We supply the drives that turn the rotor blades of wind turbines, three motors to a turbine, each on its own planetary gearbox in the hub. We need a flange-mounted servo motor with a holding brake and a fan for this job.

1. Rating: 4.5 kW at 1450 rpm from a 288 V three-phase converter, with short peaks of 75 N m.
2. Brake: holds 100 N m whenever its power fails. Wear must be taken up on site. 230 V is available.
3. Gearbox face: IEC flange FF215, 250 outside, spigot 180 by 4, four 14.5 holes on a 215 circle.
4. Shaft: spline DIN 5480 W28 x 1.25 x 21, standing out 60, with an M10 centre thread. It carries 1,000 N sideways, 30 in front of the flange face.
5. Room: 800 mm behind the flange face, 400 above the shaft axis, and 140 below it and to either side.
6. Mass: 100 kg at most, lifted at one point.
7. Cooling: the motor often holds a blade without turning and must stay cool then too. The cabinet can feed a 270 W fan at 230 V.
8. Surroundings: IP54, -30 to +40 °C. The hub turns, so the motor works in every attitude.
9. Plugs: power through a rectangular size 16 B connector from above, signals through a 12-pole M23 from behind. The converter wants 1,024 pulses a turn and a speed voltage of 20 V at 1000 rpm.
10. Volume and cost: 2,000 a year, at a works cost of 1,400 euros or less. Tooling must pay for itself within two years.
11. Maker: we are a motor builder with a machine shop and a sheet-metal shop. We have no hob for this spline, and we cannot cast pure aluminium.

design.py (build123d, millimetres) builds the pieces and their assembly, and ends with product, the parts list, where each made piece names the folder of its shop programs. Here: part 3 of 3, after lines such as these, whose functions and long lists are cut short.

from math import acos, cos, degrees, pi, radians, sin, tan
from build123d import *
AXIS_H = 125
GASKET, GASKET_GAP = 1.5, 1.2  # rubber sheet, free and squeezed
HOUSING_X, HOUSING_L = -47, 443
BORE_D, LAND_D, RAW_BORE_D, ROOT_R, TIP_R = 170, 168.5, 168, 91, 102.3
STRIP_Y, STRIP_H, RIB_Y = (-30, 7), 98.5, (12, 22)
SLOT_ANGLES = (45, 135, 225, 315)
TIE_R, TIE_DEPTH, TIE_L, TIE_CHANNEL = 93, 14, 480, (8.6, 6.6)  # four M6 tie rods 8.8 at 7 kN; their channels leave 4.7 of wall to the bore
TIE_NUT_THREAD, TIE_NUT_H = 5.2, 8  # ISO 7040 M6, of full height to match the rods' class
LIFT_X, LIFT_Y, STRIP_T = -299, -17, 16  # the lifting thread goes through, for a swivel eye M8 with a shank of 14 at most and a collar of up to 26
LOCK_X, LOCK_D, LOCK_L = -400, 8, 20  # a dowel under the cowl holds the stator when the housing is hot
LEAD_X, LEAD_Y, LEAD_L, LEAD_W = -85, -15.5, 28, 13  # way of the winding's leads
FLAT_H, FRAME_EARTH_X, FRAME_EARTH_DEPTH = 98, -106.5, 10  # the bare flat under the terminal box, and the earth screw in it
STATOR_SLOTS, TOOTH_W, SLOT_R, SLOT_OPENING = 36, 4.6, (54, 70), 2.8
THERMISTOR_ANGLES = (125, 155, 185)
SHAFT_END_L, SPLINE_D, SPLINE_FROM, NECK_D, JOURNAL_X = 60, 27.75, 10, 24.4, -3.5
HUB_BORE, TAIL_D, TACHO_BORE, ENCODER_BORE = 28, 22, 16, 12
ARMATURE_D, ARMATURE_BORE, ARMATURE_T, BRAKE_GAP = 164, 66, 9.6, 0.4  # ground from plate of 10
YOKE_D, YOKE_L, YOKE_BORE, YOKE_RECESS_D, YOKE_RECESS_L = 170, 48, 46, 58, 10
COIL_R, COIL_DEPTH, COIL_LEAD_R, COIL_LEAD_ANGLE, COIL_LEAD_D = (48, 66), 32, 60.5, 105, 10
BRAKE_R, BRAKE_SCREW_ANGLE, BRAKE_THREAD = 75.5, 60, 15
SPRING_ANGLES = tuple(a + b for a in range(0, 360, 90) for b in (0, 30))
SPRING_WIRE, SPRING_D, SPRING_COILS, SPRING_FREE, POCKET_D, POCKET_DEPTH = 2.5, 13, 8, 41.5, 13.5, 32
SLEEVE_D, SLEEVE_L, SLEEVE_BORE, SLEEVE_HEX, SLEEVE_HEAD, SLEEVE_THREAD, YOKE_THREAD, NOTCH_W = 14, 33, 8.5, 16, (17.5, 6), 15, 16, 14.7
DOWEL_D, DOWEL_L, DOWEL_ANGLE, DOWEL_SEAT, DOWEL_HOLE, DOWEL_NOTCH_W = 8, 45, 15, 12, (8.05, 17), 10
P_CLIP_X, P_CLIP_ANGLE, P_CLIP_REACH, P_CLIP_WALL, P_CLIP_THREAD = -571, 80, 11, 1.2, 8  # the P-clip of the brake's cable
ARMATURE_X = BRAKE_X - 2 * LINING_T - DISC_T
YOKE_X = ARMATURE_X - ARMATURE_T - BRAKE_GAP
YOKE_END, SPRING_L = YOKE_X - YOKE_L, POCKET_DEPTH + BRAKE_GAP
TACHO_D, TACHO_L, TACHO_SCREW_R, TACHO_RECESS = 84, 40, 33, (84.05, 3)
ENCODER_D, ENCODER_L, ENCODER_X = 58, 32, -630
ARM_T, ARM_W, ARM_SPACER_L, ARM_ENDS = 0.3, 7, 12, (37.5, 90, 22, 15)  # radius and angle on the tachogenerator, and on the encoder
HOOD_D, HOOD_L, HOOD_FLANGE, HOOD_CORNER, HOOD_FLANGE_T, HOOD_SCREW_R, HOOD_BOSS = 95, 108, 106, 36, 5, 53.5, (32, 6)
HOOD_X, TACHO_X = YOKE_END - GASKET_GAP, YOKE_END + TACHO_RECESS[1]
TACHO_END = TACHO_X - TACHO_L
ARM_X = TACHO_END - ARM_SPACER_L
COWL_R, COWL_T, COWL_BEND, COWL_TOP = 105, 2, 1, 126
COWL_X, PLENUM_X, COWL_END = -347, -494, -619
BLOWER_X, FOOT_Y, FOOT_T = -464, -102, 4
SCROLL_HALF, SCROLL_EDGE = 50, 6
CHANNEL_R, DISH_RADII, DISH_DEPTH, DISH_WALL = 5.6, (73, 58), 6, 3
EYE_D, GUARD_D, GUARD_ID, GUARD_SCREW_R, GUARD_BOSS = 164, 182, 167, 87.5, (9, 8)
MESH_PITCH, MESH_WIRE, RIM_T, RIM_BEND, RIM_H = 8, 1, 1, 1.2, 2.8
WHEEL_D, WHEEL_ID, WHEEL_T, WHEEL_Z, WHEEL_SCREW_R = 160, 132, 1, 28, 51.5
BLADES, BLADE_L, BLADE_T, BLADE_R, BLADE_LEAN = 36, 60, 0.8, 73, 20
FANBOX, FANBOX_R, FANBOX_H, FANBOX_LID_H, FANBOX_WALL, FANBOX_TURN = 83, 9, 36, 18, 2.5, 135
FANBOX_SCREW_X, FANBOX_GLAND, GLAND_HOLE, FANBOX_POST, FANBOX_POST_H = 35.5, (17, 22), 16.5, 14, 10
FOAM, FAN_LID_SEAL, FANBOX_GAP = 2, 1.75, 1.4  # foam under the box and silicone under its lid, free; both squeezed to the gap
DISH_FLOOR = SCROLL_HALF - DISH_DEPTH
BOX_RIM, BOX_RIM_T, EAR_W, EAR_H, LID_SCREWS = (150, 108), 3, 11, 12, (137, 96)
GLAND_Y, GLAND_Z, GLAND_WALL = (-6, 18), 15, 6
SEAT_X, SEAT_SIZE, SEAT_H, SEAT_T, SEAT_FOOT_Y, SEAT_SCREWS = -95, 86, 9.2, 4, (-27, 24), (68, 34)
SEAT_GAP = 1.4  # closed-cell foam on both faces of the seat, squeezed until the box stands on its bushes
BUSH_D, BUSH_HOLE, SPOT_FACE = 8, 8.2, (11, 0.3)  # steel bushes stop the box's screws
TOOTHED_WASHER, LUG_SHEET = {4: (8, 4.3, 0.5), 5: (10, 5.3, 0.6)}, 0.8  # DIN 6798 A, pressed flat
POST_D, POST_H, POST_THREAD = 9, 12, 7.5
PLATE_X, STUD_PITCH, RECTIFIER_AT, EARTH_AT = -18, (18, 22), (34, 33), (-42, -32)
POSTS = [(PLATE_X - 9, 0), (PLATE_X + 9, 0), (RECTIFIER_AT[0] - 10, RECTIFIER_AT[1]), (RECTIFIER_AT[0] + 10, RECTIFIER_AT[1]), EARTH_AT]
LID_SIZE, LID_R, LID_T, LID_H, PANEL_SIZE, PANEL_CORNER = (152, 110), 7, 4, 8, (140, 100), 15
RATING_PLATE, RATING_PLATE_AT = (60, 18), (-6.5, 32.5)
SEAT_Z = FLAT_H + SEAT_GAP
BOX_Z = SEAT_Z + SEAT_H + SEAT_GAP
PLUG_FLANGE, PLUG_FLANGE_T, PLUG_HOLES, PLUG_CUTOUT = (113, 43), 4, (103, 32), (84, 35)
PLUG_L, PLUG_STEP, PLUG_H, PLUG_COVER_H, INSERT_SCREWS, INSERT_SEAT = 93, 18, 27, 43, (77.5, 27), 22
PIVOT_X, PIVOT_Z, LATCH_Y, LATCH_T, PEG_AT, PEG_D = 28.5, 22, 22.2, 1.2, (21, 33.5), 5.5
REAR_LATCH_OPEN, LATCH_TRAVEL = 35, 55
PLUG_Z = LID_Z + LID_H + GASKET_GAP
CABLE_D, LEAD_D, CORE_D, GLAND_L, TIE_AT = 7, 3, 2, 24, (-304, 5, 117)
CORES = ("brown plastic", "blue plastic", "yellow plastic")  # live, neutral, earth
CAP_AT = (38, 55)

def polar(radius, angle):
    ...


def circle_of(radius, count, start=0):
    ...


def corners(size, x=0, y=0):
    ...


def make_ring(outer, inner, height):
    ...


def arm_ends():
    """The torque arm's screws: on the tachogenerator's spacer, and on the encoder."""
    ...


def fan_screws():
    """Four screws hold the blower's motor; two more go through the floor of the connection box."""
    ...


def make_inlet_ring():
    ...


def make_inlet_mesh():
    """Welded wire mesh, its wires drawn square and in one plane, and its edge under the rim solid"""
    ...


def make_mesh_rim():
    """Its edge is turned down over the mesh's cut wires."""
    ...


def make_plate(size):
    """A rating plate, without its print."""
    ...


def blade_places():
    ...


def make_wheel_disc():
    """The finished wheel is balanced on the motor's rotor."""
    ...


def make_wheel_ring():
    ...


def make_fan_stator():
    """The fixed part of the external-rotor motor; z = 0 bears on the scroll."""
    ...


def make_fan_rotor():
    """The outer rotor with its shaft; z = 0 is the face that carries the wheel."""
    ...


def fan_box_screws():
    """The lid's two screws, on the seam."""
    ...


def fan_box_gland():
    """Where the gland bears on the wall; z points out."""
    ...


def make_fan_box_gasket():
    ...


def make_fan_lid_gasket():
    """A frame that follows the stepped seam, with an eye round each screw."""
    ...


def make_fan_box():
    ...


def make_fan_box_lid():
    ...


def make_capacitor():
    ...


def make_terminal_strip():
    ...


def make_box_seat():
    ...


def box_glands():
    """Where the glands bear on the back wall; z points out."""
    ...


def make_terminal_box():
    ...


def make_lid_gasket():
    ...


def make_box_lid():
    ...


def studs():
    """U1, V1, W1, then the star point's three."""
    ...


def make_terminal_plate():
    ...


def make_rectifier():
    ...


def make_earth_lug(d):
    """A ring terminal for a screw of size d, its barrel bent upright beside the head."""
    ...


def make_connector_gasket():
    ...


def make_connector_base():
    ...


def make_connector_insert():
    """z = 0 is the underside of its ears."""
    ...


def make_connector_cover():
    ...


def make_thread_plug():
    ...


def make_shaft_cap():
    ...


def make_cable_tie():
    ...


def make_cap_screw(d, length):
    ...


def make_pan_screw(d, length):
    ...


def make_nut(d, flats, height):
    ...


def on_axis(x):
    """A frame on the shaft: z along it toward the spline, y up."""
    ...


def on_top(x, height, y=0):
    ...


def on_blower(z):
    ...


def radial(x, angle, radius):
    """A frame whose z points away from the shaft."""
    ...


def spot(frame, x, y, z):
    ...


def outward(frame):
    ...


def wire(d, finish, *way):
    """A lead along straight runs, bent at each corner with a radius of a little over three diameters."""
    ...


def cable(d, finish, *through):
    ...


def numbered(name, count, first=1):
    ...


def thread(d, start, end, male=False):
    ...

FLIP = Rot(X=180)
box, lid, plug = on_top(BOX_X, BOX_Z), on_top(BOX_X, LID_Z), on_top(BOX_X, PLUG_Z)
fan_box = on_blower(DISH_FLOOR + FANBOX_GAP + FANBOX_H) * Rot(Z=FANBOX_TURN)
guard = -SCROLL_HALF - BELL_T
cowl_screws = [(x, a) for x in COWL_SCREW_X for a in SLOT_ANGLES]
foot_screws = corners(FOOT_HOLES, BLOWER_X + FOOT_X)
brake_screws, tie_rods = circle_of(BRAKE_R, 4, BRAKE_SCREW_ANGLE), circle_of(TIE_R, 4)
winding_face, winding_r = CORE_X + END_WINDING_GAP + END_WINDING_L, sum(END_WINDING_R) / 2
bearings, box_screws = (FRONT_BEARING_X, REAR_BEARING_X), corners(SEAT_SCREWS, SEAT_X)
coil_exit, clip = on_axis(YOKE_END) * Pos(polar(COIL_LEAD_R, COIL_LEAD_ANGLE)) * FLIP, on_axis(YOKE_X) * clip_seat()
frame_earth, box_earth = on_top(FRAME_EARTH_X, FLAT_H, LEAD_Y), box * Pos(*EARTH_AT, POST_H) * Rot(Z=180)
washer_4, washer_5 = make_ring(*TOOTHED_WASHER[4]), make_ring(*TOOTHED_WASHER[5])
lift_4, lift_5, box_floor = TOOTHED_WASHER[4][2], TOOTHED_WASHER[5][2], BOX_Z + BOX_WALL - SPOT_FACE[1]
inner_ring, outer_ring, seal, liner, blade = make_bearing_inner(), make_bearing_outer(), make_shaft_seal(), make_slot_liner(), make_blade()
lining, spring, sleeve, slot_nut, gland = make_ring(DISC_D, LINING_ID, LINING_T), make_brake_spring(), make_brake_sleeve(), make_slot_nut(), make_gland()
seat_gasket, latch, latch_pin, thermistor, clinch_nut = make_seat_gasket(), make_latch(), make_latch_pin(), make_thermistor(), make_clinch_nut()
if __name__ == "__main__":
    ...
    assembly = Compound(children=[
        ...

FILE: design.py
        *[on_top(x, COWL_TOP + GASKET_GAP + FOOT_T, y) * make_ring(9, 4.3, 0.8) for x, y in foot_screws],  # Foot washer
        *[on_top(x, COWL_TOP + GASKET_GAP + FOOT_T + 0.8, y) * make_cap_screw(4, 12) for x, y in foot_screws],  # Foot screw
        on_blower(DISH_FLOOR - DISH_WALL) * make_fan_stator(),  # Fan stator-1
        on_blower(WHEEL_Z) * make_fan_rotor(),  # Fan rotor-1
        *[on_blower(DISH_FLOOR) * Pos(p) * make_pan_screw(4, 10) for p in fan_screws()[0]],  # Fan motor screw
        on_blower(WHEEL_Z - WHEEL_T) * make_wheel_disc(),  # Wheel disc-1
        *[on_blower(WHEEL_Z - WHEEL_T - BLADE_L / 2) * place * blade for place in blade_places()],  # Blade
        on_blower(WHEEL_Z - 2 * WHEEL_T - BLADE_L) * make_wheel_ring(),  # Wheel ring-1
        *[on_blower(WHEEL_Z - WHEEL_T) * Pos(p) * FLIP * make_cap_screw(4, 6) for p in circle_of(WHEEL_SCREW_R, 4)],  # Wheel screw
        on_blower(guard) * make_inlet_ring(),  # Inlet ring-1
        on_blower(guard - MESH_WIRE) * make_inlet_mesh(),  # Inlet mesh-1
        on_blower(guard - MESH_WIRE - RIM_T) * make_mesh_rim(),  # Mesh rim-1
        *[on_blower(guard - MESH_WIRE - RIM_T) * Pos(p) * FLIP * make_pan_screw(4, 10) for p in circle_of(GUARD_SCREW_R, 4)],  # Guard screw
        fan_box * Pos(Z=-FANBOX_H - FANBOX_GAP / 2) * make_fan_box_gasket(),  # Fan box gasket-1
        fan_box * make_fan_box(),  # Fan box-1
        *[on_blower(DISH_FLOOR + FANBOX_GAP + FANBOX_WALL) * Pos(p) * make_pan_screw(4, 12) for p in fan_screws()[1]],  # Fan box screw
        fan_box * Pos(0, -FANBOX_POST, FANBOX_POST_H - FANBOX_H) * make_capacitor(),  # Capacitor-1
        fan_box * Pos(0, FANBOX_POST, FANBOX_POST_H - FANBOX_H) * make_terminal_strip(),  # Terminal strip-1
        *[fan_box * Pos(0, way * FANBOX_POST, FANBOX_POST_H - FANBOX_H + 2) * make_pan_screw(2.9, 9.5) for way in (-1, 1)],  # Post screw
        fan_box * Pos(Z=FANBOX_GAP / 2) * make_fan_lid_gasket(),  # Fan lid gasket-1
        fan_box * Pos(Z=FANBOX_GAP) * make_fan_box_lid(),  # Fan box lid-1
        *[fan_box * Pos(x, y, z + FANBOX_GAP + 3) * make_pan_screw(2.9, 13) for x, y, z in fan_box_screws()],  # Fan lid screw
        *[place * gland for place in (fan_box * fan_box_gland(), *(box * p for p in box_glands()))],  # Gland
        fan_box * fan_box_gland() * Pos(Z=-FANBOX_WALL) * Rot(Z=30) * FLIP * make_nut(16, 19, 4),  # Gland nut-1
        *[on_top(SEAT_X, z - SEAT_GAP / 2) * seat_gasket for z in (SEAT_Z, BOX_Z)],  # Seat gasket
        on_top(SEAT_X, SEAT_Z) * make_box_seat(),  # Box seat-1
        box * make_terminal_box(),  # Terminal box-1
        *[on_top(x, FLAT_H, y) * make_ring(BUSH_D, 5.3, BOX_Z - FLAT_H) for x, y in box_screws],  # Box bush
        *[on_top(x, box_floor, y) * washer_5 for x, y in box_screws],  # Box washer
        *[on_top(x, box_floor + lift_5, y) * make_cap_screw(5, 25) for x, y in box_screws],  # Box screw
        frame_earth * washer_5,  # Frame earth washer-1
        frame_earth * Pos(Z=lift_5) * make_earth_lug(5),  # Frame earth lug-1
        frame_earth * Pos(Z=lift_5 + LUG_SHEET) * make_pan_screw(5, 10),  # Frame earth screw-1
        box * Pos(PLATE_X, 0, POST_H) * make_terminal_plate(),  # Terminal plate-1
        box * Pos(*RECTIFIER_AT, POST_H) * make_rectifier(),  # Brake rectifier-1
        *[box * Pos(x, y, POST_H + 4) * make_pan_screw(4, 10) for x, y in POSTS[:4]],  # Terminal screw
        box_earth * washer_4,  # Earth lock washer-1
        box_earth * Pos(Z=lift_4) * make_earth_lug(4),  # Earth lug-1
        box_earth * Pos(Z=lift_4 + LUG_SHEET) * make_ring(9, 4.3, 0.8),  # Earth washer-1
        box_earth * Pos(Z=lift_4 + LUG_SHEET + 0.8) * make_pan_screw(4, 8),  # Earth screw-1
        lid * Pos(Z=-GASKET_GAP / 2) * make_lid_gasket(),  # Lid gasket-1
        lid * make_box_lid(),  # Box lid-1
        lid * Pos(*RATING_PLATE_AT, LID_H) * make_plate(RATING_PLATE),  # Rating plate-1
        *[lid * Pos(x, y, LID_T) * washer_5 for x, y in corners(LID_SCREWS)],  # Lid washer
        *[lid * Pos(x, y, LID_T + lift_5) * make_pan_screw(5, 16) for x, y in corners(LID_SCREWS)],  # Lid screw
        plug * Pos(Z=-GASKET_GAP / 2) * make_connector_gasket(),  # Connector gasket-1
        plug * make_connector_base(),  # Connector base-1
        *[plug * Pos(x, y, PLUG_FLANGE_T) * washer_4 for x, y in corners(PLUG_HOLES)],  # Connector washer
        *[plug * Pos(x, y, PLUG_FLANGE_T + lift_4) * make_cap_screw(4, 12) for x, y in corners(PLUG_HOLES)],  # Connector screw
        plug * Pos(Z=INSERT_SEAT) * make_connector_insert(),  # Connector insert-1
        *[plug * Pos(x, y, INSERT_SEAT + 2) * make_pan_screw(3, 8) for x, y in corners(INSERT_SCREWS)],  # Insert screw
        plug * make_connector_cover(),  # Connector cover-1
        plug * Pos(PIVOT_X, 0, PIVOT_Z) * latch,  # Latch-1
        plug * Rot(Z=180) * Pos(PIVOT_X, 0, PIVOT_Z) * Rot(Y=REAR_LATCH_OPEN) * latch,  # Latch-2
        *[plug * Pos(x, y, PIVOT_Z) * Rot(X=-90 if y > 0 else 90) * Rot(Z=0 if x > 0 else 180) * latch_pin for x, y in corners((2 * PIVOT_X, 2 * LATCH_Y - 0.2))],  # Latch pin
        on_top(LIFT_X, STRIP_H, LIFT_Y) * make_thread_plug(),  # Thread plug-1
        on_axis(TIE_AT[0]) * Pos(TIE_AT[1:]) * make_cable_tie(),  # Cable tie-1
        Pos(CAP_AT) * make_shaft_cap(),  # Shaft cap-1
    ])

    # Supply, all from the converter's cabinet, which holds the fuses, through the rectangular connector:
    #   288 V three-phase, 13 A (33 A peak), under the converter's current limit: three 40 A contacts, 4 mm2 leads to studs U1, V1, W1 and on to the winding; U2, V2, W2 meet on the star link
    #   230 V, 0.4 A for the brake, fused with 1 A: two contacts, rectifier, 205 V through the brake cable to the coil
    #     the coil's current runs through two more contacts and the cabinet's stop relay, which opens it with the phases; the rectifier's varistor lets it die in about 25 ms
    #   230 V, 1.2 A for the blower, fused with 2 A: contacts, blower cable with earth, terminal strip, capacitor and motor
    #   earth: 4 mm2 from the insert's earth contact to a screw of its own in the housing; the box is bonded by four screws on toothed washers and steel bushes, and has a screw for the blower's earth
    #   three thermistors in series: two contacts, to the converter's PTC input
    # Encoder (24 V, 0.1 A) and tachogenerator (20 V at 1000 rpm): screened leads to the round socket in the hood
    # The leads to the insert are 100 longer than drawn and lie folded in the box, so that the lid lifts off with them
    def winding_lead(k):
        """From the front end winding up through the seat to a stud"""
        column, (x, y) = k % 3, studs()[k]
        rise = Vector(LEAD_X + 7 * (column - 1), LEAD_Y + (3 if y > 0 else -3), AXIS_H + 59 + 5 * (2 - column))
        level = AXIS_H + BOX_Z + POST_H + (12 if y < 0 else 13 + 3 * (2 - column))
        stud = spot(box, PLATE_X + x, y, POST_H + 12)
        by = Vector(stud.X + 9, -25 - 3 * (2 - column) if y < 0 else -1, level)
        return wire(LEAD_D, "dark red plastic", (winding_face, rise.Y, rise.Z), rise, (rise.X, rise.Y, level), by, stud + (by - stud).normalized() * 3.5)

    def beside_coil(x, radius, angle):
        return spot(on_axis(x), *polar(radius, angle), 0)

    def on_winding(angle, z=1.5):
        return spot(on_axis(winding_face), *polar(winding_r, angle), z)

    def high(x, y, height):
        return x, y, AXIS_H + height

    def through_tie(side):
        return [(high(TIE_AT[0] + x, TIE_AT[1] + side * CABLE_D / 2, TIE_AT[2]), (-1, 0, 0)) for x in (2, -2)]

    def sensor_loop(x, pin):
        """Three quarters of a turn of slack round the encoder and on to the socket, so that the hood comes off with its leads."""
        radius, bend, end = 37, 16.4, HOOD_X - HOOD_L + HOOD_BOSS[1]
        turn = [(beside_coil(x - k * 2.8, radius, a), (-0.07, sin(radians(a)), -cos(radians(a)))) for k, a in enumerate((120, 60, 0, -60, -128))]
        level = x - 12
        return [*turn, (high(level, -12.6 - bend, -bend), (0, 0, 1)), (high(level, -12.6, 0), (0, 1, 0)), (high(end, pin, 0), (-1, 0, 0))]

    def brake_loop():
        """Through the P-clip, and in a half circle behind the yoke to the grommet."""
        held = [spot(clip, x, -P_CLIP_REACH, CABLE_D / 2 + P_CLIP_WALL) for x in (-5, 5, P_CLIP_X - YOKE_END + 7)]
        across = spot(coil_exit, 0, 0, 7) - held[-1]
        apex = held[-1] + across / 2 - (across.length / 2, 0, 0)
        return [*[(p, (-1, 0, 0)) for p in held], (apex, across), *[(spot(coil_exit, 0, 0, z), (1, 0, 0)) for z in (7, sheath_end)]]

    def lug_mouth(frame, d, above=0):
        return spot(frame, d + 3, 0, TOOTHED_WASHER[d][2] + 2 * d + above)

    insert_z = PLUG_Z + INSERT_SEAT - 18 - BOX_Z
    fan_gland, (fan_entry, brake_entry) = fan_box * fan_box_gland(), [box * p for p in box_glands()]
    strip_z, sheath_end = FANBOX_POST_H - FANBOX_H + 9, -10
    over_fan_box = [((-41, -46, 2), (1, -0.25, 0.15)), ((-11, -48, 2), (1, 0, 0)), ((23, -46.5, 3), (1, 0.03, 0)), ((54, -42, 3), (1, 0.45, -0.1)), ((72, -19, -5), (0.45, 1, -0.3)), ((77, 4, -12), (0, 1, -0.2))]
    cables = [
        *[winding_lead(k) for k in range(6)],

        *[wire(LEAD_D + 0.6, "black plastic", spot(box, PLATE_X + x, y, POST_H + 19), spot(box, PLATE_X + x + 2, y, insert_z)) for x, y in studs()[:3]],
        wire(LEAD_D + 0.6, "yellow plastic", lug_mouth(frame_earth, 5), spot(box, 21, -14.5, insert_z)),
        *[wire(CORE_D, "white plastic", on_winding(angle, 3), on_winding(angle, 30), high(LEAD_X + 10.5, LEAD_Y + y, 70), high(LEAD_X + 10.5, LEAD_Y + y, BOX_Z + 22), spot(box, 30, y - 10, 36), spot(box, 30, y - 10, insert_z))
          for angle, y in ((THERMISTOR_ANGLES[0], 1.5), (THERMISTOR_ANGLES[-1], -1.5))],
        *[wire(CORE_D, "white plastic", on_winding(a + 5), on_winding((a + b) / 2), on_winding(b - 5)) for a, b in zip(THERMISTOR_ANGLES, THERMISTOR_ANGLES[1:])],
        *[wire(CORE_D, core, spot(box, RECTIFIER_AT[0] + x, RECTIFIER_AT[1] - 8.5, 22), spot(box, RECTIFIER_AT[0] + x, 10, 22), spot(box, 28 + x, 10, insert_z))
          for core, x in zip((*CORES[:2], "black plastic", "black plastic"), (-2, 2, -10, -6))],
        *[wire(CORE_D, core, spot(brake_entry, 0, y, -8), spot(box, -52, GLAND_Y[1] + y, GLAND_Z), spot(box, -40, RECTIFIER_AT[1] + y, 20), spot(box, RECTIFIER_AT[0] - 18, RECTIFIER_AT[1] + y, 20))
          for core, y in zip(CORES, (-1.3, 1.3))],
        *[wire(CORE_D, core, spot(fan_entry, 0, y, -8), spot(box, -52, GLAND_Y[0] + y, GLAND_Z), spot(box, -51, 2 * y, 34), spot(box, -29, 2 * y, 35), spot(box, -28, 2 * y, insert_z)) for core, y in zip(CORES, (0, 2))],
        wire(CORE_D, CORES[2], spot(fan_entry, 0, -2, -8), spot(box, -55, GLAND_Y[0] - 2, GLAND_Z), spot(box, -50, -18, 27.5), lug_mouth(box_earth, 4, 7), lug_mouth(box_earth, 4)),
        cable(CABLE_D, "#3a352e rubber", (spot(fan_entry, 0, 0, -8), (-1, 0, -0.03)), (spot(fan_entry, 0, 0, GLAND_L + 2), (-1, 0, -0.03)), (high(-262, -2, 115), (-1, 0.06, -0.1)),
              *through_tie(-1), (high(-330, -9, 129), (-25, -18, 18)), (high(-353, -33, 153), (-22, -24, 26)), (high(-374, -58, 181), (-19, -22, 29)),
              *[(spot(fan_box, *p), spot(fan_box, *way) - fan_box.position) for p, way in over_fan_box], *[(spot(fan_gland, 0, 0, z), -Vector(outward(fan_gland))) for z in (GLAND_L, -8)]),
        cable(CABLE_D, "#3a352e rubber", (spot(brake_entry, 0, 0, -8), (-1, 0, -0.03)), (spot(brake_entry, 0, 0, GLAND_L + 2), (-1, 0, -0.03)), (high(-262, 12, 119), (-1, -0.1, -0.08)),
              *through_tie(1), (high(-328, 22, 107), (-1, 0.6, -0.8)), (beside_coil(COWL_X - 8, 96.5, 73), (-1, 0, 0)), (beside_coil(YOKE_X - 5, 96.5, 73), (-1, 0, 0)), *brake_loop()),
        *[wire(CORE_D, core, *[spot(coil_exit, x, 0, z) for z in (sheath_end, COIL_DEPTH - YOKE_L)]) for core, x in zip(CORES, (-1.5, 1.5))],
        *[wire(CORE_D, core, spot(fan_gland, 0, y, -8), spot(fan_box, 15, FANBOX_POST + 2 * y, strip_z + 3)) for core, y in zip(CORES, (-2, 2, 0))],
        *[wire(CORE_D, core, spot(fan_box, x, -3, -FANBOX_H - FANBOX_GAP - DISH_WALL), spot(fan_box, x, -3, strip_z), spot(fan_box, x, FANBOX_POST - 6, strip_z)) for core, x in zip((*CORES, "black plastic"), (-3.6, -1.2, 1.2, 3.6))],
        *[wire(CORE_D, "black plastic", spot(fan_box, x, -FANBOX_POST - 3.5, strip_z), spot(fan_box, x, FANBOX_POST - 6, strip_z)) for x in (-10, 10)],
        cable(5, "grey plastic", (beside_coil(ENCODER_X - 23, ENCODER_D / 2, 170), (-0.05, -0.4, 1)), *sensor_loop(ENCODER_X - 24.6, 3)),
        cable(LEAD_D, "grey plastic", *[(beside_coil(x, 37, 185), (-1, 0, 0)) for x in (TACHO_END, ENCODER_X - 16)], (beside_coil(ENCODER_X - 27.5, 37, 167), (-0.1, 0.22, 1)), *sensor_loop(ENCODER_X - 29.2, -1.5)),
    ]

    BLUE, STEEL, RUBBER = "#8590b5 paint", "zinc steel", "black rubber"
    FRONT, BACK, ABOVE, BELOW, NEAR, FAR = [1, 0, 0], [-1, 0, 0], [0, 0, 1], [0, 0, -1], [0, -1, 0], [0, 1, 0]
    BEARING, FAN_MOTOR = "ball bearing 6306-2RS 30 x 72 x 19", "external-rotor capacitor motor 230 V 270 W, with two ball bearings and thermal cut-out"
    PACKS = "lamination set for a four-pole IEC 112 induction motor: stator pack 170 x 105 x 250 with 36 slots, rotor pack with 28 skewed slots and its die-cast cage of Al 99.5"
    TACHO, ENCODER = "hollow-shaft tachogenerator 84 x 40, 20 V at 1000 rpm", "hollow-shaft encoder 58, 1024 lines, 24 V"
    TOOTHED = {d: f"serrated lock washer DIN 6798 A {size[1]}" for d, size in TOOTHED_WASHER.items()}
    liners, blades, springs = numbered("Slot liner", STATOR_SLOTS), numbered("Blade", BLADES), numbered("Brake spring", len(SPRING_ANGLES))
    pivots = [spot(plug, way * PIVOT_X, 0, PIVOT_Z) for way in (1, -1)]

    def made(name, material, finish, **more):
        return name, {"folder": name.lower().replace(" ", "_"), "material": material, "finish": finish, **more}

    def bought(name, sold_as, material=None, finish=STEEL, **more):
        return name, {"bought": sold_as, "finish": finish, **({"material": material} if material else {}), **more}

    def put(copies, way=None, travel=None):
        step = {"put": [copies] if isinstance(copies, str) else copies}
        return {**step, "from": list(way), "travel": travel} if way else step

    product = {
        "name": "Pitch servo motor 4.5 kW with brake and radial blower",
        "yearly": 2000,
        "pieces": dict([
            made("Housing", "aluminium 6063-T6", BLUE),
            made("Flange shield", "cast iron", BLUE, threads=[thread(6, (*p, HOUSING_X), (*p, HOUSING_X + TIE_DEPTH)) for p in tie_rods]),
            made("Rear shield", "cast iron", BLUE),
            made("Bearing cover", "mild steel S235", "blackened steel"),
            made("Shaft", "alloy steel 42CrMo4", "#5c574c steel"),
            made("Brake hub", "steel C45", "blackened steel"),
            made("Brake disc", "aluminium 7075-T6", "aluminium"),
            made("Armature", "mild steel S235", "blackened steel"),
            made("Brake yoke", "mild steel S235", STEEL, threads=[thread(SLEEVE_D, (*p, 0), (*p, -YOKE_THREAD)) for p in brake_screws]),
            made("Brake spring", "spring steel", "steel"),
            made("Brake sleeve", "free-cutting steel 11SMnPb30", STEEL, threads=[thread(SLEEVE_D, (0, 0, -SLEEVE_L), (0, 0, SLEEVE_THREAD - SLEEVE_L), True)]),
            made("Torque arm", "stainless spring steel 301", "stainless steel"),
            made("Sensor hood", "aluminium A380", BLUE),
            made("Hood gasket", "rubber NBR", RUBBER),
            made("Cowl tube", "steel DC01", BLUE),
            made("Cowl trough", "steel DC01", BLUE),
            made("Cowl hood", "steel DC01", BLUE),
            made("Slot nut", "mild steel S235", STEEL),
            made("Blower gasket", "rubber NBR", RUBBER),
            made("Scroll motor half", "aluminium A380", BLUE),
            made("Scroll inlet half", "aluminium A380", BLUE),
            made("Inlet ring", "steel DC01", BLUE),
            made("Mesh rim", "steel DC01", BLUE),
            made("Wheel disc", "galvanised steel DX51D", STEEL),
            made("Wheel ring", "galvanised steel DX51D", STEEL),
            made("Blade", "galvanised steel DX51D", STEEL, set=True),
            made("Fan box", "PA6-GF30 V0", "black plastic"),
            made("Fan box lid", "PA6-GF30 V0", "black plastic"),
            made("Fan box gasket", "foam", "black foam"),
            made("Fan lid gasket", "silicone", RUBBER),
            made("Box seat", "aluminium 6061-T6", BLUE),
            made("Seat gasket", "foam", "black foam"),
            made("Terminal box", "aluminium A380", BLUE),
            made("Lid gasket", "rubber NBR", RUBBER),
            made("Box lid", "aluminium A380", BLUE),
            made("Connector gasket", "rubber NBR", "#c4c4be rubber"),
            bought("Stator pack", PACKS, "electrical steel M400-50A", "#4a4d52 steel", grams=19800),
            bought("Rotor pack", PACKS, "electrical steel M400-50A", "#4a4d52 steel", grams=8300),
            bought("Rotor cage", PACKS, "aluminium", "aluminium", grams=1540),
            bought("Winding", "enamelled copper wire 1.12, class F, wound as a three-phase winding 288 V 13 A 4.5 kW", "copper", "copper", grams=6950),
            bought("Slot liner", "aramid slot liner 0.3, class F", "aramid paper", "#e6e0c8 plastic", grams=3, flexible=True),
            bought("Thermistor", "PTC thermistor 150 C, DIN 44081", "ceramic", "black plastic", grams=0.3),
            bought("Bearing inner ring", BEARING, "bearing steel 100Cr6", "steel", grams=110),
            bought("Bearing outer ring", BEARING, "bearing steel 100Cr6", "steel", grams=240),
            bought("Wave spring", "wave spring washer for a 72 bearing, 4.5 free, 400 N at 3", "spring steel", "blackened steel", grams=5, flexible=True),
            bought("Shaft seal", "radial shaft seal DIN 3760 A 30 x 47 x 7 NBR", "rubber NBR", RUBBER, grams=10),
            bought("Bearing circlip", "circlip DIN 471 30 x 1.5", "spring steel", "blackened steel", grams=3, flexible=True),
            bought("Hub circlip", "circlip DIN 471 28 x 1.5", "spring steel", "blackened steel", grams=3, flexible=True),
            bought("Key", "parallel key DIN 6885 A 8 x 7 x 45", "steel C45", "steel", grams=19),
            bought("Tacho key", "parallel key DIN 6885 A 5 x 5 x 20", "steel C45", "steel", grams=4),
            bought("Cable clip", "P-clip for a cable of 7, 10 wide, for M4", "PA6", "black plastic", grams=0.7),
            bought("Grommet", "push-in rubber bush for a hole of 10 and a cable of 7", "rubber NBR", RUBBER, grams=1),
            bought("Brake lining", "friction lining ring 130 x 100 x 3, friction 0.35 on iron, 0.3 at least", "phenolic laminate", "#4b3b2c plastic", grams=33),
            bought("Brake coil", "potted brake magnet coil 205 V DC 80 W", "copper", "copper", grams=1090),
            bought("Dust band", "brake cover ring with two beads, NBR, stretched on 170", "rubber NBR", RUBBER, grams=32),
            bought("Tacho stator", TACHO, "steel", "dark grey paint", grams=750, threads=[thread(3, *[arm_ends()[0] + (0, 0, z - TACHO_L) for z in (0, 8)])]),
            bought("Tacho rotor", TACHO, "steel", "copper", grams=280),
            bought("Encoder body", ENCODER, "aluminium", "aluminium", grams=190, threads=[thread(3, *[arm_ends()[1] + (0, 0, ARM_X - ARM_T - ENCODER_X - z) for z in (0, 8)])]),
            bought("Encoder hub", ENCODER, "stainless steel 304", "stainless steel", grams=50, threads=[thread(4, (0, -11, 4), (0, -ENCODER_BORE / 2, 4))]),
            bought("Sensor socket", "M23 socket, 12 poles, keyed, M20 x 1.5, IP67", "brass C360", "nickel", grams=45, threads=[thread(20, (0, 0, 0), (0, 0, -HOOD_BOSS[1]), True)]),
            bought("Arm spacer", "hexagon spacer M3 x 12, with stud and tapped hole", "steel", STEEL, grams=2, threads=[thread(3, (0, 0, 0), (0, 0, -6), True), thread(3, (0, 0, ARM_SPACER_L), (0, 0, ARM_SPACER_L - 8))]),
            bought("Weld bead", "welding wire G3Si1, laid as a fillet of 4", "steel", BLUE, grams=21),
            bought("Blower plate", "self-adhesive rating plate 40 x 60", "aluminium", "#dcdcd8 paint", grams=2),
            bought("Rating plate", "self-adhesive rating plate 60 x 18", "aluminium", "#dcdcd8 paint", grams=1),
            bought("Fan stator", FAN_MOTOR, "steel", "black paint", grams=1250, threads=[thread(4, (*p, 0), (*p, -10)) for p in fan_screws()[0] + fan_screws()[1]]),
            bought("Fan rotor", FAN_MOTOR, "aluminium", "black paint", grams=750, threads=[thread(4, (*p, 0), (*p, 6)) for p in circle_of(WHEEL_SCREW_R, 4)]),
            bought("Inlet mesh", "welded wire mesh 8 x 1, disc of 182", "steel", "#a9b0c8 paint", grams=45),
            bought("Capacitor", "motor capacitor 6 uF 450 V", "PP", "dark grey plastic", grams=35),
            bought("Terminal strip", "terminal strip, 4 poles, 400 V 10 A", "PA6", "white plastic", grams=12),
            bought("Gland", "cable gland M16 x 1.5, IP68, for cable of 5 to 9", "PA6", "black plastic", grams=7, threads=[thread(16, (0, 0, 0), (0, 0, -8), True)]),
            bought("Gland nut", "lock nut M16 x 1.5", "PA6", "black plastic", grams=1, threads=[thread(16, (0, 0, 0), (0, 0, 4))]),
            bought("Terminal plate", "motor terminal plate, six M4 studs with nuts and star link, 500 V 16 A, 40 A for a short time", "bakelite", "#7a2a26 plastic", grams=60),
            bought("Brake rectifier", "brake rectifier, bridge 230 V AC to 205 V DC, 1 A, with varistor and terminals for switching on the DC side", "PA6", "blue plastic", grams=25),
            bought("Box bush", "spacer bush 8 x 5.3 x 12", "steel", STEEL, grams=2.6),
            *[bought(name, TOOTHED[5], "steel", STEEL, grams=0.3) for name in ("Box washer", "Frame earth washer", "Lid washer")],
            *[bought(name, TOOTHED[4], "steel", STEEL, grams=0.15) for name in ("Earth lock washer", "Connector washer")],
            bought("Frame earth lug", "angled ring terminal M5 for 4 mm2", "copper", "tin", grams=1.5), bought("Earth lug", "angled ring terminal M4 for 1 mm2", "copper", "tin", grams=0.8),
            bought("Connector base", "bulkhead connector housing size 16 B", "aluminium A380", "black paint", grams=95, threads=[thread(3, (*p, INSERT_SEAT), (*p, INSERT_SEAT - 9)) for p in corners(INSERT_SCREWS)]),
            bought("Connector insert", "keyed connector insert size 16 B, 3 x 40 A, 12 x 16 A and earth, 500 V", "PC", "#d8d3b8 plastic", grams=90),
            bought("Connector cover", "protection cover size 16 B with four pegs", "PC", "#b4b2aa plastic", grams=25),
            bought("Latch", "locking lever for a size 16 B housing", "stainless steel 304", "stainless steel", grams=18),
            bought("Latch pin", "pivot pin for the locking lever", "stainless steel 304", "stainless steel", grams=4),
            bought("Thread plug", "thread protection plug M8", "LDPE", "#f2d50c plastic", grams=1),
            bought("Shaft cap", "shaft protection cap 28 x 70", "LDPE", "#f2d50c plastic", grams=15),
            bought("Tie nut", "nylon-insert lock nut ISO 7040 M6, class 8", "steel", STEEL, grams=2.7, threads=[thread(6, (0, 0, 0), (0, 0, TIE_NUT_THREAD))]),
            bought("Cable tie", "cable tie 3.6 x 100", "PA6", "black plastic", grams=0.4, flexible=True),
            # Screws in metal go in with thread locker, but for those that carry the earth, which have serrated washers; it is not listed under joins
            bought("Tie rod", f"ROD M6x{TIE_L}"), bought("Tie washer", "ISO7089 M6"), bought("Stator dowel", f"ISO2338 {LOCK_D}x{LOCK_L}"),
            bought("Cover screw", "ISO4762 M5x40"), bought("Brake screw", "ISO4762 M8x80"), bought("Brake dowel", f"ISO2338 {DOWEL_D}x{DOWEL_L}"), bought("Clip screw", "ISO7045 M4x8"), bought("Tacho screw", "ISO4762 M4x50"),
            bought("Set screw", "ISO4026 M4x5"), bought("Arm screw", "ISO4762 M3x6"), bought("Hood screw", "ISO4762 M5x16"),
            bought("Clinch nut", "CLINCH M4"), bought("Cowl washer", "ISO7089 M6"), bought("Cowl screw", "ISO4762 M6x14"), bought("Slot screw", "ISO4026 M5x8"),
            bought("Scroll screw", "ISO7045 M4x12"), bought("Foot washer", "ISO7089 M4"), bought("Foot screw", "ISO4762 M4x12"),
            bought("Fan motor screw", "ISO7045 M4x10"), bought("Wheel screw", "ISO4762 M4x6"), bought("Guard screw", "ISO7045 M4x10"),
            bought("Fan box screw", "ISO7045 M4x12"), bought("Post screw", "TAPPING 2.9x9.5"), bought("Fan lid screw", "TAPPING 2.9x13"),
            bought("Box screw", "ISO4762 M5x25"), bought("Terminal screw", "ISO7045 M4x10"), bought("Earth washer", "ISO7089 M4"), bought("Earth screw", "ISO7045 M4x8"), bought("Frame earth screw", "ISO7045 M5x10"),
            bought("Lid screw", "ISO7045 M5x16"), bought("Connector screw", "ISO4762 M4x12"), bought("Insert screw", "ISO7045 M3x8"),
        ]),
        "bodies": {
            "frame": ["Housing-1"],
            # The lined disc turns with the rotor, but also floats on the hub's teeth, by half the brake's gap
            "rotor": ["Shaft-1", "Rotor pack-1", "Rotor cage-1", *numbered("Bearing inner ring", 2), "Bearing circlip-1", "Key-1", "Brake hub-1", "Hub circlip-1", "Brake disc-1",
                      *numbered("Brake lining", 2), "Tacho rotor-1", "Tacho key-1", "Encoder hub-1", "Set screw-1"],
            "armature": ["Armature-1"],
            "wheel": ["Fan rotor-1", "Wheel disc-1", "Wheel ring-1", *blades, *numbered("Wheel screw", 4)],
            "front latch": ["Latch-1"],
            "rear latch": ["Latch-2"],
            "cover": ["Connector cover-1"],
        },
        "joins": [
            ["Stator pack-1", "Housing-1", "press"], ["Stator dowel-1", "Housing-1", "press"], ["Flange shield-1", "Housing-1", "press"], ["Rear shield-1", "Housing-1", "press"],
            *[[name, "Stator pack-1", "glue"] for name in liners],  # the impregnating resin
            *[[name, "Winding-1", "glue"] for name in (*liners, *numbered("Thermistor", 3))],
            ["Rotor pack-1", "Shaft-1", "press"], ["Brake hub-1", "Shaft-1", "press"],
            *[[name, "Shaft-1", "press"] for name in numbered("Bearing inner ring", 2)],
            ["Bearing circlip-1", "Shaft-1", "snap"], ["Hub circlip-1", "Shaft-1", "snap"],
            ["Shaft seal-1", "Flange shield-1", "press"], ["Shaft seal-2", "Rear shield-1", "press"],
            *[[name, "Brake disc-1", "glue"] for name in numbered("Brake lining", 2)],
            ["Brake coil-1", "Brake yoke-1", "glue"], ["Dust band-1", "Brake yoke-1", "press"], ["Dust band-1", "Rear shield-1", "press"], ["Grommet-1", "Brake yoke-1", "press"],
            *[[name, "Rear shield-1", "press"] for name in numbered("Brake dowel", 2)],
            ["Cowl trough-1", "Cowl hood-1", "weld"], ["Cowl tube-1", "Cowl trough-1", "weld"], ["Cowl tube-1", "Cowl hood-1", "weld"],  # MAG, dressed but for the bead
            ["Weld bead-1", "Cowl tube-1", "weld"], ["Weld bead-1", "Cowl hood-1", "weld"],
            ["Blower plate-1", "Scroll motor half-1", "glue"], ["Rating plate-1", "Box lid-1", "glue"],
            *[[name, "Cowl hood-1", "press"] for name in numbered("Clinch nut", 4)],
            *[[name, plate, "stake"] for name in blades for plate in ("Wheel disc-1", "Wheel ring-1")],
            *[[name, "Connector base-1", "press"] for name in numbered("Latch pin", 4)],
            ["Thread plug-1", "Housing-1", "press"],
        ],
        "joints": [
            {"name": "shaft", "type": "hinge", "on": "frame", "moves": "rotor", "at": [0, 0, AXIS_H], "axis": FRONT, "after": {"brake": BRAKE_GAP}},
            {"name": "brake", "type": "slide", "on": "frame", "moves": "armature", "at": [ARMATURE_X, 0, AXIS_H], "axis": BACK, "range": [0, BRAKE_GAP]},
            {"name": "blower", "type": "hinge", "on": "frame", "moves": "wheel", "at": list(on_blower(0).position), "axis": NEAR},
            {"name": "front latch", "type": "hinge", "on": "frame", "moves": "front latch", "at": list(pivots[0]), "axis": FAR, "range": [0, LATCH_TRAVEL], "holds_by": ["Latch-1", "Latch pin-1"]},
            {"name": "rear latch", "type": "hinge", "on": "frame", "moves": "rear latch", "at": list(pivots[1]), "axis": NEAR, "range": [-REAR_LATCH_OPEN, LATCH_TRAVEL - REAR_LATCH_OPEN], "holds_by": ["Latch-2", "Latch pin-2"]},
            {"name": "cover", "type": "slide", "on": "frame", "moves": "cover", "at": list(plug.position), "axis": ABOVE, "range": [0, 30], "comes_out": True, "holds_by": "hand",
             "after": {"front latch": LATCH_TRAVEL, "rear latch": LATCH_TRAVEL - REAR_LATCH_OPEN}},
        ],
        "stops": [
            {"joint": "brake", "at": 0, "between": ["Armature-1", "Brake lining-2"]},
            {"joint": "brake", "at": BRAKE_GAP, "between": ["Armature-1", "Brake yoke-1"]},
            {"joint": "front latch", "at": 0, "between": ["Latch-1", "Connector cover-1"]},
            {"joint": "rear latch", "at": -REAR_LATCH_OPEN, "between": ["Latch-2", "Connector cover-1"]},
            {"joint": "cover", "at": 0, "between": ["Connector cover-1", "Connector base-1"]},
        ],
        "springs": [{"copy": name, "from": ["frame", list(beside_coil(YOKE_X - POCKET_DEPTH, BRAKE_R, a))], "to": ["armature", list(beside_coil(YOKE_X + BRAKE_GAP, BRAKE_R, a))]} for name, a in zip(springs, SPRING_ANGLES)],
        "drives": [  # the brake's coil pulls the armature with about 3800 N over a gap worn to 0.8; the springs give 3270 N at most
            {"joint": "shaft", "by": ["Stator pack-1", "Rotor pack-1"], "rated": 29.6, "peak": 75, "speed": 1450 * 6, "brake": True},
            {"joint": "blower", "by": ["Fan stator-1", "Fan rotor-1"], "rated": 0.8, "peak": 1.2, "speed": 2100 * 6},
        ],
        "tools": [{"on": "Shaft-1", "at": [SHAFT_END_L / 2, 0, AXIS_H], "payload_kg": 100}],
        "cables": cables,
        "order": [
            # The liners are pushed in from the end, and their flaps are folded in place after winding
            put("Stator pack-1"), {"put": liners, "in_place": "wound"}, {"put": ["Winding-1"], "in_place": "wound"}, put(numbered("Thermistor", 3), FRONT, 10),
            put("Housing-1", BACK, 425),  # heated to 160 C
            put("Stator dowel-1", ABOVE, 25),
            {"group": "rear shield", "steps": [put("Rear shield-1"), put("Shaft seal-2", FRONT, 40), put(numbered("Brake dowel", 2), BACK, 20)]},
            {"group": "rotor", "steps": [
                put("Shaft-1"), put(["Rotor pack-1", "Rotor cage-1"], FRONT, 510), put("Bearing cover-1", BACK, 200), put(["Bearing inner ring-2", "Bearing outer ring-2"], BACK, 190), put("Bearing circlip-1", BACK, 170),
                put(["Bearing inner ring-1", "Bearing outer ring-1"], FRONT, 105), put("@rear shield", BACK, 190), put(numbered("Cover screw", 3), BACK, 50)]},
            put("@rotor", BACK, 560),
            {"group": "flange shield", "steps": [put("Flange shield-1"), put("Shaft seal-1", BACK, 50), put("Wave spring-1", BACK, 40)]},
            put("@flange shield", FRONT, 120),
            put(numbered("Tie rod", 4), BACK, 480), put(numbered("Tie washer", 4), BACK, 20), put(numbered("Tie nut", 4), BACK, 20),
            put("Key-1", FAR, 10), put("Brake hub-1", BACK, 150), put("Hub circlip-1", BACK, 100),  # the hub is warmed
            {"group": "lined disc", "steps": [put("Brake disc-1"), put("Brake lining-1", FRONT, 10), put("Brake lining-2", BACK, 15)]},
            put("@lined disc", BACK, 150),
            {"group": "brake", "steps": [
                put("Brake yoke-1"), put("Brake coil-1", FRONT, 35), put("Grommet-1", BACK, 10), put(springs, FRONT, 35), put("Armature-1", FRONT, 10),
                put(numbered("Brake sleeve", 4), FRONT, 35)]},  # screwed in while a press holds the armature down
            put("@brake", BACK, 150), put(numbered("Brake screw", 4), BACK, 85), put("Dust band-1", BACK, 90), put("Cable clip-1", outward(clip), 10), put("Clip screw-1", outward(clip), 12),
            put("Tacho key-1", FAR, 10), put(["Tacho stator-1", "Tacho rotor-1"], BACK, 85), put(numbered("Tacho screw", 2), BACK, 55), put("Arm spacer-1", BACK, 10),
            {"group": "encoder", "steps": [put(["Encoder body-1", "Encoder hub-1"]), put("Torque arm-1", FRONT, 20), put("Arm screw-1", FRONT, 25)]},
            put("@encoder", BACK, 45), put("Set screw-1", BELOW, 10), put("Arm screw-2", BACK, 40),
            put("Hood gasket-1", BACK, 90), put("Sensor hood-1", BACK, 90), put(numbered("Hood screw", 4), BACK, 20), put("Sensor socket-1", BACK, 10),
            put("Frame earth washer-1", ABOVE, 10), put("Frame earth lug-1", ABOVE, 10), put("Frame earth screw-1", ABOVE, 20),
            put("Seat gasket-1", ABOVE, 15), put("Box seat-1", ABOVE, 15), put("Seat gasket-2", ABOVE, 10), put(numbered("Box bush", 4), ABOVE, 15),
            put("Terminal box-1", ABOVE, 10), put(numbered("Box washer", 4), ABOVE, 40), put(numbered("Box screw", 4), ABOVE, 60),
            put("Gland-2", outward(fan_entry), 12), put("Gland-3", outward(brake_entry), 12),
            put(["Terminal plate-1", "Brake rectifier-1", "Earth lock washer-1"], ABOVE, 30), put("Earth lug-1", ABOVE, 30), put("Earth washer-1", ABOVE, 30), put([*numbered("Terminal screw", 4), "Earth screw-1"], ABOVE, 35),
            {"group": "lid", "steps": [
                put("Box lid-1"), put("Rating plate-1", ABOVE, 5), put("Connector gasket-1", ABOVE, 10), put("Connector base-1", ABOVE, 10), put(numbered("Connector washer", 4), ABOVE, 30), put(numbered("Connector screw", 4), ABOVE, 40),
                put("Connector insert-1", ABOVE, 30), put(numbered("Insert screw", 4), ABOVE, 25), put("Connector cover-1", ABOVE, 25), put("Latch-1", FRONT, 45), put("Latch-2", BACK, 45),
                put(["Latch pin-1", "Latch pin-2"], FAR, 8), put(["Latch pin-3", "Latch pin-4"], NEAR, 8)]},
            put("Lid gasket-1", ABOVE, 10), put("@lid", ABOVE, 10), put(numbered("Lid washer", 4), ABOVE, 10), put(numbered("Lid screw", 4), ABOVE, 20),
            put(numbered("Slot nut", 4), BACK, 140), *[put(f"Slot screw-{k}", outward(radial(0, a, 0)), 15) for k, a in enumerate(SLOT_ANGLES, 1)],
            {"group": "cowl", "steps": [put("Cowl hood-1"), put(numbered("Clinch nut", 4), BELOW, 5), put("Cowl trough-1", BELOW, 235), put("Cowl tube-1", FRONT, 10), put("Weld bead-1", ABOVE, 90)]},
            put("@cowl", BACK, 370),
            *[put(f"{name}-{k + 1}", outward(radial(x, a, 0)), 20) for k, (x, a) in enumerate(cowl_screws) for name in ("Cowl washer", "Cowl screw")],
            {"group": "wheel", "steps": [put("Wheel disc-1"), put(blades, FAR, 5), put("Wheel ring-1", FAR, 5)]},
            {"group": "blower", "steps": [
                put("Scroll motor half-1"), put("Blower plate-1", NEAR, 20), put(["Fan stator-1", "Fan rotor-1"], FAR, 45), put(numbered("Fan motor screw", 4), NEAR, 20), put("@wheel", FAR, 60), put(numbered("Wheel screw", 4), FAR, 75),
                put("Scroll inlet half-1", FAR, 40), put(numbered("Scroll screw", 3), NEAR, 65), put("Inlet ring-1", FAR, 30), put("Inlet mesh-1", FAR, 20), put("Mesh rim-1", FAR, 20), put(numbered("Guard screw", 4), FAR, 15)]},
            put("Blower gasket-1", ABOVE, 10), put("@blower", ABOVE, 10), put(numbered("Foot washer", 4), ABOVE, 5), put(numbered("Foot screw", 4), ABOVE, 14),
            put("Fan box gasket-1", NEAR, 10), put("Fan box-1", NEAR, 10), put(numbered("Fan box screw", 2), NEAR, 50), put("Gland nut-1", NEAR, 30), put("Gland-1", outward(fan_gland), 12),
            put(["Capacitor-1", "Terminal strip-1"], NEAR, 30), put(numbered("Post screw", 2), NEAR, 45), put("Fan lid gasket-1", NEAR, 28), put("Fan box lid-1", NEAR, 30), put(numbered("Fan lid screw", 2), NEAR, 48),
            put("Thread plug-1", ABOVE, 10), {"put": ["Cable tie-1"], "in_place": "tied"}, put("Shaft cap-1", ABOVE, 10),
        ],
        "show": [
            {"move": {"blower": 360}, "seconds": 1},
            {"move": {"brake": BRAKE_GAP, "blower": 720}, "seconds": 0.6, "steady": True},
            {"move": {"shaft": 720, "blower": 2160}, "seconds": 2.2, "steady": True},
            {"move": {"shaft": 0, "blower": 3600}, "seconds": 2.2, "steady": True},
            {"move": {"brake": 0, "blower": 3960}, "seconds": 0.6},
        ],
        "stands": False,
        "mounted": ["Flange shield-1"],
        "beside": ["Shaft cap-1"],
        "spec": {"grams": 90000, "volts": 288, "watts": 4500, "ip": 54, "size": [770, 260, 470], "mates": [["Flange shield-1", "PCD 215"]],
                 "flows": [{"of": "air", "in": list(spot(on_blower(-SCROLL_HALF + 5), 40, 0, 0)), "out": list(beside_coil(COWL_X - 3, (ROOT_R + TIP_R) / 2, 15.5)), "bore": 6}],
                 "loads": [{"joint": "shaft", "newton_metres": 100}, {"on": "Shaft-1", "newtons": 1000, "way": BELOW, "at": [SHAFT_END_L / 2, 0, AXIS_H]}]},
    }
